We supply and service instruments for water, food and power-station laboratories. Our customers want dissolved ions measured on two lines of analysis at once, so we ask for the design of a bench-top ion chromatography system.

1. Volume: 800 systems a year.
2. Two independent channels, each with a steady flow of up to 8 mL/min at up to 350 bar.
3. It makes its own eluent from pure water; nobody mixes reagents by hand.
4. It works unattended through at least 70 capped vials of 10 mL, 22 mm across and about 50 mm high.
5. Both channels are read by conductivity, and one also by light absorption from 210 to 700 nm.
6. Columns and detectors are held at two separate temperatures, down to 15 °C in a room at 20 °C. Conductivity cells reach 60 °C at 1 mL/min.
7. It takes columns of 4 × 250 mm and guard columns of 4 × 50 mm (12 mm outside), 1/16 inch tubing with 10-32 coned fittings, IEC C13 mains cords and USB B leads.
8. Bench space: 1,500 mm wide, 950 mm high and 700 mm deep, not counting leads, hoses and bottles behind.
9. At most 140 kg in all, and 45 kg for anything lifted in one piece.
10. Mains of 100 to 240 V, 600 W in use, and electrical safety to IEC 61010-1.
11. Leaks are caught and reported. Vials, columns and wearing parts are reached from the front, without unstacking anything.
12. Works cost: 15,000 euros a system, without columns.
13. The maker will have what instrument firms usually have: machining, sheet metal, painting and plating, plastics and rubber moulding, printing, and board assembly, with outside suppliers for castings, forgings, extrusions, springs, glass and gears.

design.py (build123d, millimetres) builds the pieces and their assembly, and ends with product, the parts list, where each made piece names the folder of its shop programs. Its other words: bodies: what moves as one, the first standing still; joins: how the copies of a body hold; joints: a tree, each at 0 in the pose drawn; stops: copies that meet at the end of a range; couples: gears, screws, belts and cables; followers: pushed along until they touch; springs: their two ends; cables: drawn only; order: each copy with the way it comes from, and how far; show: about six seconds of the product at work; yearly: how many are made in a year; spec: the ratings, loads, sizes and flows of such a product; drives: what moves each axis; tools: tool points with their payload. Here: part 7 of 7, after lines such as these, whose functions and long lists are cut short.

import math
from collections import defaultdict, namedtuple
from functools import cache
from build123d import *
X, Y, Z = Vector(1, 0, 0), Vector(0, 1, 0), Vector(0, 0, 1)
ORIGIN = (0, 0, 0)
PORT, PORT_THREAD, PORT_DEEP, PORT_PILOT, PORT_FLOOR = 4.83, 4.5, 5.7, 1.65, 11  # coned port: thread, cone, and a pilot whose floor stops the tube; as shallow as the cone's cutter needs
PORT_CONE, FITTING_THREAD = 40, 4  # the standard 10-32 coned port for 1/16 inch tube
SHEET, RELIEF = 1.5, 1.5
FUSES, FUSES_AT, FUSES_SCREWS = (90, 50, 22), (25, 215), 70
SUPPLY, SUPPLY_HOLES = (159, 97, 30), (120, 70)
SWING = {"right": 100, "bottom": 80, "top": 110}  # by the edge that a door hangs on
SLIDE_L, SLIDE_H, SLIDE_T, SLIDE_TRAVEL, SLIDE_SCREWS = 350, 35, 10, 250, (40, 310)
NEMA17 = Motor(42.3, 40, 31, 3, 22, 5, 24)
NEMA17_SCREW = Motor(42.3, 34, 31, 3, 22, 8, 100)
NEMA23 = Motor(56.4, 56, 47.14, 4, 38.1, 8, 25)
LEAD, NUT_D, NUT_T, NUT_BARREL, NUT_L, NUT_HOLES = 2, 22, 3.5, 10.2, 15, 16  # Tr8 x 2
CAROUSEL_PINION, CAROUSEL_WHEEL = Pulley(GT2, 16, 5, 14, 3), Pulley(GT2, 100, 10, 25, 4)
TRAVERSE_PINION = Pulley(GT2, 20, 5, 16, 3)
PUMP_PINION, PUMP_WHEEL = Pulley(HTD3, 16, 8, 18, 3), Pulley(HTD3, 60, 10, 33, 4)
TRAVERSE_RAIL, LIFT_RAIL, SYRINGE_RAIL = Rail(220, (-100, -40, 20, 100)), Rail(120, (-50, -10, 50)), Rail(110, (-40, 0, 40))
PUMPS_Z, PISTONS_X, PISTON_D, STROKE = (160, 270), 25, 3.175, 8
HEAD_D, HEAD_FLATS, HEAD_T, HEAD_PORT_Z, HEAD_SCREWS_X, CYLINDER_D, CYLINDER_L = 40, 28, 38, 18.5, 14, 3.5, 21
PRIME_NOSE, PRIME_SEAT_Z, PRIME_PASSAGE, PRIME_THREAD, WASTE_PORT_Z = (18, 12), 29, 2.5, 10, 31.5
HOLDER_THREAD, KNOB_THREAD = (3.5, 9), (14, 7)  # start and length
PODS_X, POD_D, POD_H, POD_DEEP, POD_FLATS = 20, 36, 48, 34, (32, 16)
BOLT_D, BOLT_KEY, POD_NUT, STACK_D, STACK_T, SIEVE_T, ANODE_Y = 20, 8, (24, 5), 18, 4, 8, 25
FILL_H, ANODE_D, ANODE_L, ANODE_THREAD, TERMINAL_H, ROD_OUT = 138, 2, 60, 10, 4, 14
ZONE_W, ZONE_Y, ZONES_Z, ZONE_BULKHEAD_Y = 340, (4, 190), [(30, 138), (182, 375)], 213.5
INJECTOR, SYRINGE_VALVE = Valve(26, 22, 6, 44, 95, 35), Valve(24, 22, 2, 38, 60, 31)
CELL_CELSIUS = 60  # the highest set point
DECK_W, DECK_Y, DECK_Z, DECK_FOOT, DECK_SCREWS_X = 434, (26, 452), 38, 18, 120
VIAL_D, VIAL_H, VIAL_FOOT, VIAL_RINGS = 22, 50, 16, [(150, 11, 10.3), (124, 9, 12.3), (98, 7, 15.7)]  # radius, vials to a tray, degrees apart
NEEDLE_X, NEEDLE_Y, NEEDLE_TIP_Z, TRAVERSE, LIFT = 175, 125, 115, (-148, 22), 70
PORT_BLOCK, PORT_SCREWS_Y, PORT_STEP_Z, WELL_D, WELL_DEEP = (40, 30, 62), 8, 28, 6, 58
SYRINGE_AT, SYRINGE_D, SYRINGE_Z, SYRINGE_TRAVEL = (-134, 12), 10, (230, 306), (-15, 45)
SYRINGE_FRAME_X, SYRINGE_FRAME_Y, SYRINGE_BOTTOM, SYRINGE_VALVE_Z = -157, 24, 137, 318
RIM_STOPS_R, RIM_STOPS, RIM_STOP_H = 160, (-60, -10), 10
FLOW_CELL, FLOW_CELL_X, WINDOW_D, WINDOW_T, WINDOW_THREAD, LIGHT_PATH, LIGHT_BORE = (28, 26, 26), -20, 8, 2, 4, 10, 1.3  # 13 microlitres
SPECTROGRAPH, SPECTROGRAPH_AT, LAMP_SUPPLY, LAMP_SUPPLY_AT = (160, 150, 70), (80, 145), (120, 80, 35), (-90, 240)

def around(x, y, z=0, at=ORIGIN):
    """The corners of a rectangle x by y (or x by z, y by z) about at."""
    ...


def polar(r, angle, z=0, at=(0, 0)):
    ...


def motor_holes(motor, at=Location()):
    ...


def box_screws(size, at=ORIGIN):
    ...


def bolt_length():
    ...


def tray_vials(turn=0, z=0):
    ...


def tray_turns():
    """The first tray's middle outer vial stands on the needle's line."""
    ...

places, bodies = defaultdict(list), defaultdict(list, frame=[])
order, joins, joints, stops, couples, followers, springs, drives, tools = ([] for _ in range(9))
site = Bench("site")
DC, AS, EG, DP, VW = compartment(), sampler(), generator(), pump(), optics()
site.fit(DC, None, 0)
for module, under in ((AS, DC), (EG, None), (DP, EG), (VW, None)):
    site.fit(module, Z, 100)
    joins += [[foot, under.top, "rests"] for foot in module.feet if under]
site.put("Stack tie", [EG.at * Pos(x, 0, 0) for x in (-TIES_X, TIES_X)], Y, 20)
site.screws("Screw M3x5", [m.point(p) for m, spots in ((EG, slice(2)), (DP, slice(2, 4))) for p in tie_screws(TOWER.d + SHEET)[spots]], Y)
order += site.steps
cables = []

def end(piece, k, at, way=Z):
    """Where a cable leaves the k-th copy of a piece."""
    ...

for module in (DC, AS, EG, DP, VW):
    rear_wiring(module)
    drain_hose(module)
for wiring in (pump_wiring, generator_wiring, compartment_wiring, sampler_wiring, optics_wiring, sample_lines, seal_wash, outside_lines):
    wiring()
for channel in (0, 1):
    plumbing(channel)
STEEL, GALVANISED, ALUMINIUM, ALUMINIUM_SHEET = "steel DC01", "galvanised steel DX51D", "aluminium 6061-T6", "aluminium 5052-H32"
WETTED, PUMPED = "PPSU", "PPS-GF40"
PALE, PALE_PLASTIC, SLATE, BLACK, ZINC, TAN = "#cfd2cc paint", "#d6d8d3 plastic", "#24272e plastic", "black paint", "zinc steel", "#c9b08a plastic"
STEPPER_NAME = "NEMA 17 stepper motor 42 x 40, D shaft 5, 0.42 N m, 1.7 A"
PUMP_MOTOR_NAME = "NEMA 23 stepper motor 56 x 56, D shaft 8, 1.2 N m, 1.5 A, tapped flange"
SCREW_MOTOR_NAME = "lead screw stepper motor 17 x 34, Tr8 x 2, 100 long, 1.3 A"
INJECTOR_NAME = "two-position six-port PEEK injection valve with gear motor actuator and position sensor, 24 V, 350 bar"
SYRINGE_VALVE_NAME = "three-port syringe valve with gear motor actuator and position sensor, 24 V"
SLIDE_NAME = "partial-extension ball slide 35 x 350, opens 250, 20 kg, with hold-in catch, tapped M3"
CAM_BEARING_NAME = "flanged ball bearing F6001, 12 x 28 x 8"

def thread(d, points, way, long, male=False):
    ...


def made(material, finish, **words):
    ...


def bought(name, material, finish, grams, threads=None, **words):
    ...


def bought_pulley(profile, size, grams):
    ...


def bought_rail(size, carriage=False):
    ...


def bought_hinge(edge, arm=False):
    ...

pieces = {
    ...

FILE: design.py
    "Side plate": made("mild steel S235", ZINC),
    "Front block": made(ALUMINIUM, "aluminium"),
    "Guide block": made(ALUMINIUM, "aluminium"),
    "Stay": made(ALUMINIUM, "aluminium"),
    "Camshaft": made("alloy steel 42CrMo4", "steel"),
    "Primary cam": made("case-hardening steel 16MnCr5", "steel"),
    "Secondary cam": made("case-hardening steel 16MnCr5", "steel"),
    "Cam spacer": made(ALUMINIUM, "aluminium"),
    "Push rod": made("alloy steel 42CrMo4", "steel"),
    "Return spring": made("spring steel", "steel"),
    "Wash housing": made(PUMPED, TAN),
    "Primary head": made(PUMPED, TAN, threads=[t for s in (-1, 1) for t in thread(10, [(0, s * HEAD_D / 2, HEAD_PORT_Z)], -s * Y, 10)]),
    "Secondary head": made(PUMPED, TAN, threads=thread(PRIME_THREAD, [(0, 0, HEAD_T + PRIME_NOSE[1])], -Z, KNOB_THREAD[1] + 1.5)),
    "Check holder": made(PUMPED, TAN, threads=thread(10, [(0, 0, HOLDER_THREAD[0])], Z, HOLDER_THREAD[1], True)),
    "Priming knob": made(PUMPED, TAN, threads=thread(PRIME_THREAD, [(0, 0, KNOB_THREAD[0])], Z, KNOB_THREAD[1], True)),
    "Cartridge cup": made("PP", "grey plastic"),
    "Cartridge cap": made("PP", "white plastic"),
    "Pod": made("PEEK", TAN, threads=thread(BOLT_D, [(0, 0, POD_H)], -Z, 26)),
    "Sieve": made(WETTED, TAN),
    "Compression bolt": made(WETTED, TAN, threads=thread(BOLT_D, [ORIGIN], Z, bolt_length(), True)),
    "Zone bulkhead": made(GALVANISED, ZINC),
    "Insulation": made("foam", "dark grey plastic"),
    "Lower liner": made(ALUMINIUM_SHEET, "aluminium"),
    "Upper liner": made(ALUMINIUM_SHEET, "aluminium"),
    "Heat sink": made("aluminium 6063-T6", "aluminium"),
    "Cold block": made(ALUMINIUM, "aluminium"),
    "Tube spool": made(ALUMINIUM, "black anodised"),
    "Detector housing": made(STEEL, PALE),
    "Suppressor block": made(WETTED, TAN),
    "Conductivity cell": made(WETTED, TAN),
    "Deck": made(STEEL, BLACK),
    "Bearing housing": made(ALUMINIUM, "aluminium"),
    "Spindle": made("stainless steel 303", "stainless steel"),
    "Carousel plate": made(ALUMINIUM_SHEET, "black anodised"),
    "Tray": made("PP", "black plastic"),
    "Carousel cover": made("ABS V0", PALE_PLASTIC, inside="black plastic"),
    "Port block": made(WETTED, "black plastic"),
    "Upright": made(STEEL, BLACK),
    "Beam": made(STEEL, BLACK),
    "Needle bracket": made("stainless steel 304", "stainless steel"),
    "Needle arm": made(ALUMINIUM_SHEET, "aluminium"),
    "Belt clamp": made(ALUMINIUM, "aluminium"),
    "Syringe frame": made(STEEL, PALE),
    "Motor shelf": made(GALVANISED, ZINC),
    "Pusher": made(ALUMINIUM, "aluminium"),
    "Syringe cover": made(STEEL, PALE),
    "Optical base": made(ALUMINIUM, "black anodised"),
    "Lamp house": made(ALUMINIUM, "black anodised"),
    "Flow cell": made(WETTED, "black plastic"),
    "Cell holder": made(ALUMINIUM, "black anodised"),
    "Suppressor base": made(WETTED, TAN),
    "Cell heater": made(ALUMINIUM, "black anodised"),
    "Detector board": made("FR4", "green plastic"),
    "Tower tray": made("PP", "black plastic"),
    "Zone tray": made("PP", "black plastic"),
    "Sampler tray": made("PP", "black plastic"),
    "Tray base": made("PP", "black plastic"),
    "Sampler rear panel": made(GALVANISED, ZINC),
    "Stack tie": made(GALVANISED, ZINC),
    "Tower latch side": made(STEEL, PALE),
    "Suppressor plate": made("stainless steel 304", "stainless steel"),
    "Clamp bar": made("stainless steel 304", "stainless steel"),
    "Heater jacket": made("foam", "dark grey plastic"),
    "Compartment ported side": made(STEEL, PALE),
    "Cover screw": {"bought": "ISO7380 M3x5", "finish": PALE},
    "Hinge screw": {"bought": "ISO7380 M3x6", "finish": "blackened steel"},
    "Tapping screw": {"bought": "TAPPING 2.9x9.5"},
    "Large tapping screw": {"bought": "TAPPING 4.2x13"},
    "Fan screw": {"bought": "TAPPING 5.5x13"},
    "Set screw M3x5": {"bought": "ISO4026 M3x5"},
    "Set screw M4x8": {"bought": "ISO4026 M4x8"},
    "Clinch nut M3": {"bought": "CLINCH M3"},
    "Clinch nut M5": {"bought": "CLINCH M5"},
    "Earth stud": {"bought": "STUD M4x8"},
    "Earth nut": {"bought": "ISO4032 M4"},
    "Needle nut": {"bought": "ISO4035 M5", "material": "stainless steel 316"},
    "Washer": {"bought": "ISO7089 M4"},
    "Wash ring": {"bought": "ORING 9x1", "material": "rubber EPDM"},
    "Knob ring": {"bought": "ORING 3x1.2", "material": "rubber EPDM"},
    "Pod ring": {"bought": "ORING 5x1", "material": "rubber EPDM"},
    "Liner pad": {"bought": "FOOT 12x6"},
    "Standoff": {"bought": "STANDOFF M3x8"},
    "Magnet": {"bought": "MAGNET 8x3"},
    "Roller pin": {"bought": "ISO2338 5x18"},
    "Dowel": {"bought": "ISO2338 4x12"},
    "Cell dowel": {"bought": "ISO2338 3x10"},
    "Suppressor dowel": {"bought": "ISO2338 3x16", "material": "stainless steel 316"},
    "Heater spacer": bought("spacer sleeve 3.2 x 6 x 6", "PA6", "white plastic", 0.14),
    "Spindle bearing inner": {"bought": "BEARING 6000"},
    "Spindle bearing outer": {"bought": "BEARING 6000"},
    "Cam bearing inner": bought(CAM_BEARING_NAME, "bearing steel", "ground steel", 7),
    "Cam bearing outer": bought(CAM_BEARING_NAME, "bearing steel", "ground steel", 17),
    "Roller inner": bought("track roller bearing 5 x 16 x 7, wide inner ring", "bearing steel", "ground steel", 3),
    "Roller outer": bought("track roller bearing 5 x 16 x 7, wide inner ring", "bearing steel", "ground steel", 7),
    "Front bush": bought("sintered bronze bush 10 x 14 x 16", "sintered bronze", "bronze", 8),
    "Guide bush": bought("sintered bronze bush 20 x 24 x 16", "sintered bronze", "bronze", 15),
    "Key": bought("parallel key DIN 6885 A 4 x 4 x 8", "steel C45", "steel", 1),
    "Shim": bought("shim ring DIN 988 10 x 14 x 1", "steel", "steel", 0.6),
    "Lid sleeve": bought("spacer sleeve 4.3 x 6 x 2", "brass", "brass", 0.2),
    "Spacer stud": bought("hexagon spacer M3 x 23.5, male and female", "stainless steel 303", "stainless steel", 4.5, thread(3, [ORIGIN], -Z, 5, True) + thread(3, [(0, 0, ZONE_BULKHEAD_Y - ZONE_Y[1])], -Z, 8)),
    "Foot": bought("rubber foot 30 x 15 with stud M5, 21 kg", "rubber", "black rubber", 14, thread(5, [ORIGIN], Z, 6, True)),
    "Rim stop": bought("hexagon spacer M3 x 10, female", "PA6", "white plastic", 0.3, thread(3, [ORIGIN], Z, RIM_STOP_H)),
    "Grommet": bought("push-in cable grommet, hole 20, bore 16", "rubber EPDM", "black rubber", 1),
    "Tube grommet": bought("push-in cable grommet, hole 12, bore 8", "rubber EPDM", "black rubber", 0.5),
    "Drain elbow": bought("push-in drain elbow, hole 16, hose 8", "rubber EPDM", "black rubber", 4),

    "Cable clip": bought("self-adhesive cable clip 15, reopenable", "PA6", "white plastic", 1.5),
    "Key cap": bought("key cap for a 6 x 6 tact switch", "silicone", "grey rubber", 0.3),
    "Right hinge arm": bought_hinge("right", True),
    "Right hinge leaf": bought_hinge("right"),
    "Bottom hinge arm": bought_hinge("bottom", True),
    "Bottom hinge leaf": bought_hinge("bottom"),
    "Top hinge arm": bought_hinge("top", True),
    "Top hinge leaf": bought_hinge("top"),
    "Ball slide outer": bought(SLIDE_NAME, "steel", ZINC, 150, thread(3, [(x, 0, 0) for x in SLIDE_SCREWS], Z, 3)),
    "Ball slide inner": bought(SLIDE_NAME, "steel", ZINC, 113, thread(3, [(x, 0, SLIDE_T) for x in SLIDE_SCREWS], -Z, 3)),
    "Cord connector": bought("mains cord connector IEC 60320 C13, 10 A 250 V", "PVC", "black plastic", 30),
    "Mains inlet": bought("IEC appliance inlet with switch and fuse T4A, C14, 10 A 250 V, screwed", "PA6 V0", "black plastic", 30),
    "USB socket": bought("USB B panel socket with lead", "PVC", "black plastic", 12),
    "Toothed washer M3": bought("toothed lock washer DIN 6797 A 3.2", "spring steel", ZINC, 0.05),
    "Toothed washer M4": bought("toothed lock washer DIN 6797 A 4.3", "spring steel", ZINC, 0.1),
    "Earth tag": bought("ring terminal M4, 2.5 mm2", "copper", "tin", 1),
    "Power supply": bought("enclosed power supply 90-265 V AC to 24 V 150 W, 6.5 A, 159 x 97 x 30", "aluminium", "aluminium", 480, thread(3, around(*SUPPLY_HOLES), Z, 5)),
    "Fuse block": bought("six-way blade fuse block with minus bar, 32 V, fuses 1 A", "PA6 V0", "black plastic", 90, thread(3, around(FUSES_SCREWS, 0), Z, 5)),
    "Fan": bought("axial fan 80 x 80 x 25, 24 V 2.4 W, 64 m3/h", "PBT-GF30", "black plastic", 85),
    "Fan grille": bought("wire finger guard for a fan 80 x 80", "steel", "chrome", 16),
    "Ballast resistor": bought("aluminium-clad resistor 56 ohm 25 W", "aluminium", "aluminium", 14),
    "Home sensor": bought("reflective optical home sensor 5 V, with plug", "PC", "black plastic", 2),
    "Leak sensor": bought("optical leak sensor 5 V with prism tip, with plug", "PC", "black plastic", 2),
    "Zone sensor": bought("thermistor 10 k with thermal cut-out 85 C, 24 V 6 A", "aluminium", "aluminium", 3),
    "Stepper": bought(STEPPER_NAME, "laminated steel", "black paint", 220, thread(3, motor_holes(NEMA17), -Z, 7)),
    "Stepper rotor": bought(STEPPER_NAME, "steel", "ground steel", 60),
    "Pump motor": bought(PUMP_MOTOR_NAME, "laminated steel", "black paint", 480, thread(4, motor_holes(NEMA23), -Z, 7)),
    "Pump motor rotor": bought(PUMP_MOTOR_NAME, "steel", "ground steel", 220),
    "Screw motor": bought(SCREW_MOTOR_NAME, "laminated steel", "black paint", 175, thread(3, motor_holes(NEMA17), -Z, 7)),
    "Screw motor rotor": bought(SCREW_MOTOR_NAME, "stainless steel 304", "steel", 75, thread(8, [(0, 0, 3)], Z, NEMA17_SCREW.reach - 3, True)),
    "Screw motor nut": bought(SCREW_MOTOR_NAME, "brass", "brass", 14, thread(8, [(0, 0, NUT_T)], -Z, NUT_L) + thread(3, [polar(NUT_HOLES / 2, a) for a in range(0, 360, 90)], Z, NUT_T)),
    "Carousel pinion": bought_pulley("GT2", CAROUSEL_PINION, 4),
    "Carousel wheel": bought_pulley("GT2", CAROUSEL_WHEEL, 80),
    "Traverse pinion": bought_pulley("GT2", TRAVERSE_PINION, 6),
    "Pump pinion": bought_pulley("HTD 3M", PUMP_PINION, 9),
    "Pump wheel": bought_pulley("HTD 3M", PUMP_WHEEL, 98),
    "Carousel belt": bought("timing belt GT2, 6 wide, endless, 536 long", "rubber", "black rubber", 4, flexible=True),
    "Traverse belt": bought("timing belt GT2, 6 wide, endless, 480 long", "rubber", "black rubber", 4, flexible=True),
    "Pump belt": bought("timing belt HTD 3M, 9 wide, endless, 300 long", "rubber", "black rubber", 7, flexible=True),
    "Idler stud": bought("belt idler 12 mm on ball bearings, with stud M3", "stainless steel 303", "stainless steel", 5, thread(3, [ORIGIN], -Z, 4, True)),
    "Idler wheel": bought("belt idler 12 mm on ball bearings, with stud M3", "aluminium", "aluminium", 4),
    "Traverse rail": bought_rail(TRAVERSE_RAIL),
    "Traverse rail carriage": bought_rail(TRAVERSE_RAIL, True),
    "Lift rail": bought_rail(LIFT_RAIL),
    "Lift rail carriage": bought_rail(LIFT_RAIL, True),
    "Syringe rail": bought_rail(SYRINGE_RAIL),
    "Syringe rail carriage": bought_rail(SYRINGE_RAIL, True),
    "Injection valve": bought(INJECTOR_NAME, "aluminium", "black paint", 560, thread(3, around(INJECTOR.screws, 0), -Z, 7)),
    "Injection valve rotor": bought(INJECTOR_NAME, "stainless steel 316", "steel", 30),
    "Syringe valve": bought(SYRINGE_VALVE_NAME, "aluminium", "aluminium", 240, thread(3, around(SYRINGE_VALVE.screws, 0), -Z, 7) + thread(6.35, [(0, -SYRINGE_VALVE.head / 2, SYRINGE_FRAME_Y + SHEET - SYRINGE_AT[1])], Y, 7)),
    "Syringe valve rotor": bought(SYRINGE_VALVE_NAME, "stainless steel 316", "steel", 20),
    "Syringe barrel": bought("pump syringe 1 mL, 60 stroke, 1/4-28", "glass", "clear", 14, thread(6.35, [(0, 0, SYRINGE_Z[1] - SYRINGE_Z[0])], Z, 6, True)),
    "Syringe plunger": bought("pump syringe 1 mL, 60 stroke, 1/4-28", "stainless steel 316", "chrome", 10, thread(3, [ORIGIN], Z, 8)),
    "Needle": bought("sample needle 1/16 inch, PEEK in a steel sleeve, with holder M5", "stainless steel 316", "stainless steel", 4, thread(5, [ORIGIN], -Z, 6, True)),
    "Needle port": bought("needle port 10-32 with funnel and sealing sleeve, for 1/16 inch", "PEEK", TAN, 0.6, thread(PORT, [ORIGIN], -Z, FITTING_THREAD, True)),
    "Vial": bought("sample vial 10 mL with split septum cap", "PS", "clear", 15, prop=True),
    "Fitting": bought("finger-tight tube fitting 10-32 for 1/16 inch, PEEK, 350 bar", "PEEK", TAN, 0.6, thread(PORT, [ORIGIN], -Z, FITTING_THREAD, True)),
    "Tube nut": bought("hexagon tube nut with ferrule nose 10-32 for 1/16 inch, PEEK, 350 bar", "PEEK", TAN, 0.5, thread(PORT, [ORIGIN], -Z, FITTING_THREAD, True)),
    "Tube union": bought("union 10-32 for 1/16 inch, PEEK, with two nuts, 350 bar", "PEEK", TAN, 8),
    "Piston": bought("sapphire piston 3.175 in a floating steel holder M4", "sapphire", "chrome", 4, thread(4, [ORIGIN], -Z, 7, True)),
    "Piston seal": bought("spring-loaded U-ring piston seal 3.175 x 6.35, 350 bar", "PTFE", "yellow plastic", 0.2, flexible=True),
    "Seal retainer": bought("toothed push-in retaining ring 4 x 9 x 1", "stainless steel 316", "stainless steel", 0.4),
    "Backup washer": bought("seal backup washer 3.175 x 6.35, PEEK", "PEEK", TAN, 0.1),
    "Check cartridge": bought("check valve cartridge 6 x 8, ruby ball on a sapphire seat, 400 bar", "PEEK", TAN, 0.4),
    "Pressure transducer": bought("flow-through pressure transducer 420 bar, PEEK-lined, 5 V", "stainless steel 316", "stainless steel", 140),
    "Wash pump": bought("peristaltic pump 24 V 3 W with gear motor", "PP", "white plastic", 110),
    "Wash bottle": bought("seal wash bottle 60 mL, filled", "PP", "white plastic", 70),
    "Vacuum degasser": bought("membrane vacuum degasser with its own pump, 24 V 4 W", "PPS", "black plastic", 260),
    "Eluent degasser": bought("high-pressure eluent degasser, 350 bar", "PEEK", "grey plastic", 150),
    "Reservoir": bought("wide-mouth vented bottle 1 L with 900 mL of electrolyte", "PP", "white plastic", 1150),
    "Anode": bought("platinised titanium anode 2 x 60, M3", "titanium", "steel", 1.3, thread(3, [ORIGIN], -Z, ANODE_THREAD, True)),
    "Cathode pin": bought("platinised titanium electrode rod 1/16 inch x 27, stepped tip", "titanium", "steel", 0.3),
    "Sealing washer": bought("flat washer M3, 3 x 5.5 x 0.5", "PTFE", "white plastic", 0.02),
    "Membrane stack": bought("ion exchange membranes 18 x 4.4, clamped to 4, with platinum mesh cathode and screen", "PS", "amber plastic", 1.5),
    "Pod gasket": bought("flat gasket 21 x 34 x 1.25", "rubber EPDM", "black rubber", 0.7),
    "Pod nut": bought("thin lock nut M20 x 1.5, 24 across flats", "PP", "white plastic", 0.9, thread(BOLT_D, [ORIGIN], Z, POD_NUT[1])),
    "Cartridge plug": bought("keyed two-pole in-line plug and socket 12 x 40, 3 A", "PA6", "black plastic", 8),
    "Trap column": bought("continuously regenerated trap column with regenerant ports, 24 V, 350 bar", "PEEK", TAN, 60),
    "Carbonate remover": bought("carbonate removal device with regenerant ports, 4 mm", "PEEK", "white plastic", 30),
    "Column": bought("ion exchange column 4 x 250, 10-32 ports, 350 bar", "PEEK", TAN, 48),
    "Guard column": bought("guard column 4 x 50, 10-32 ports, 350 bar", "PEEK", TAN, 16),
    "Small clip": bought("spring clip for 12 mm tube", "stainless spring steel 301", "stainless steel", 2, flexible=True),
    "Large clip": bought("spring clip for 20 mm tube", "stainless spring steel 301", "stainless steel", 3, flexible=True),
    "Suppressor membranes": bought("pack of two ion exchange membranes, three screens and two platinum electrodes, with feed holes", "PS", "amber plastic", 9),
    "Electrode": bought("passivated electrode rod 1/16 inch x 26, stepped tip", "stainless steel 316", "stainless steel", 0.4),
    "Cartridge heater": bought("cartridge heater 6 x 20, 24 V 8 W, with 70 C thermostat and 85 C thermal fuse", "stainless steel 304", "stainless steel", 4),
    "Cell thermistor": bought("thermistor probe 3 x 20, 10 k, to 125 C", "stainless steel 304", "stainless steel", 1),
    "Peltier module": bought("Peltier module 40 x 40, 24 V 2 A", "ceramic", "white plastic", 24),
    "Deuterium lamp": bought("shine-through deuterium lamp 30 W, prealigned", "glass", "clear", 60),
    "Tungsten lamp": bought("tungsten lamp 12 V 5 W, prealigned", "glass", "clear", 12),
    "Lens": bought("fused silica lens 8 x 2", "glass", "clear", 0.3),
    "Window screw": bought("hollow lock screw M10 x 1 x 7 with nose, finger-tight", "PEEK", TAN, 0.5, thread(10, [ORIGIN], -Z, WINDOW_THREAD, True)),
    "Window gasket": bought("flat gasket 1.5 x 8 x 0.25", "PTFE", "white plastic", 0.03),
    "Cell window": bought("fused silica window 8 x 2", "glass", "clear", 0.3),
    "Spectrograph": bought("diode array spectrograph 190 to 800 nm with shutter, wavelength filter, 20-bit converter and two-wire data link, 24 V 2 W", "aluminium", "black anodised", 2200, thread(4, box_screws(SPECTROGRAPH), Z, 10)),
    "Lamp supply": bought("lamp supply 24 V 45 W for a deuterium and a tungsten lamp", "aluminium", "aluminium", 420, thread(4, box_screws(LAMP_SUPPLY), Z, 10)),
    "Cap screw M3x6": {"bought": "ISO4762 M3x6"},
    "Cap screw M3x8": {"bought": "ISO4762 M3x8"},
    "Cap screw M3x16": {"bought": "ISO4762 M3x16"},
    "Cap screw M3x18": {"bought": "ISO4762 M3x18"},
    "Cap screw M3x20": {"bought": "ISO4762 M3x20"},
    "Cap screw M3x25": {"bought": "ISO4762 M3x25"},
    "Cap screw M3x35": {"bought": "ISO4762 M3x35"},
    "Cap screw M3x40": {"bought": "ISO4762 M3x40"},
    "Cap screw M3x45": {"bought": "ISO4762 M3x45"},
    "Cap screw M4x10": {"bought": "ISO4762 M4x10"},
    "Cap screw M4x12": {"bought": "ISO4762 M4x12"},
    "Cap screw M4x16": {"bought": "ISO4762 M4x16"},
    "Cap screw M4x35": {"bought": "ISO4762 M4x35"},
    "Cap screw M4x65": {"bought": "ISO4762 M4x65"},
    "Cap screw M5x16": {"bought": "ISO4762 M5x16"},
    "Screw M3x4": {"bought": "ISO7380 M3x4"},
    "Screw M3x5": {"bought": "ISO7380 M3x5"},
    "Screw M3x6": {"bought": "ISO7380 M3x6"},
    "Screw M3x8": {"bought": "ISO7380 M3x8"},
    "Screw M3x12": {"bought": "ISO7380 M3x12"},
}
for name, piece in pieces.items():
    if "bought" not in piece:
        piece["folder"] = name.lower().replace(" ", "_")


def passage(head, side):
    """A point in the passage under a head's inlet (side -1) or outlet port."""
    return [round(v, 2) for v in end(head, 0, (0, side * (HEAD_FLATS / 2 - PORT_FLOOR + 1), HEAD_PORT_Z)).at]


PRESSURE = 350  # bar
PISTON_FORCE = round(PRESSURE / 10 * math.pi * PISTON_D ** 2 / 4)
FIRST_VIAL = round(tray_vials(tray_turns()[0])[5][0] - NEEDLE_X, 2)
IN_PORT = DECK_Z + PORT_BLOCK[2] - PORT_FLOOR - 1 - NEEDLE_TIP_Z  # the needle's point stands in the injection port's passage
product = {
    "name": "Ion chromatography system",
    "yearly": 800,
    "pieces": pieces,
    "bodies": bodies,
    "joins": joins,
    "joints": joints,
    "stops": stops,
    "couples": couples,
    "followers": followers,
    "springs": springs,
    "drives": drives,
    "tools": tools,
    "cables": cables,
    "order": order,
    "show": [
        {"move": {"carousel": 2 * VIAL_RINGS[0][2], "traverse": FIRST_VIAL, "pump door": SWING["right"], "lower door": 60}, "seconds": 1.2},
        {"move": {"lift": -50, "pump slide": SLIDE_TRAVEL, "camshaft 1": 180, "camshaft 2": 180}, "seconds": 0.8},
        {"move": {"syringe": SYRINGE_TRAVEL[0], "camshaft 1": 360, "camshaft 2": 360}, "seconds": 0.7},
        {"move": {"lift": 0, "syringe valve": 120, "camshaft 1": 540, "camshaft 2": 540}, "seconds": 0.8},
        {"move": {"traverse": TRAVERSE[1], "carousel": 120 + 2 * VIAL_RINGS[0][2], "syringe valve": 0}, "seconds": 1.2},
        {"move": {"lift": IN_PORT, "camshaft 1": 720, "camshaft 2": 720}, "seconds": 0.5},
        {"move": {"syringe": SYRINGE_TRAVEL[1], "pump slide": 0, "camshaft 1": 900, "camshaft 2": 900}, "seconds": 1},
        {"move": {"injector 1": 60, "injector 2": 60, "lift": 0, "pump door": 0, "lower door": 0}, "seconds": 1},
    ],
    # Masses of the modules: compartment 38, sampler 25, pump 24.1, generator 18, optical detector 19 kg
    "spec": {
        "grams": 124100, "volts": 230, "watts": 600,
        "hot": {f"{piece}-{k}": CELL_CELSIUS for piece in ("Cartridge heater", "Cell heater") for k in (1, 2)},
        "work": [{"drive": f"camshaft {k}", "by": "motor", "out": f"primary piston {k}", "travel": STROKE, "newtons": PISTON_FORCE, "rated": 2200} for k in (1, 2)],
        "loads": [{"in": room, "bar": PRESSURE} for room in ("Primary head-1", "Secondary head-1", "Check holder-1", "Pod-1")],
        "flows": [{"of": "water", "bar": PRESSURE, "in": passage("Secondary head", -1), "out": passage("Secondary head", 1), "bore": 0.25}],
    },
}
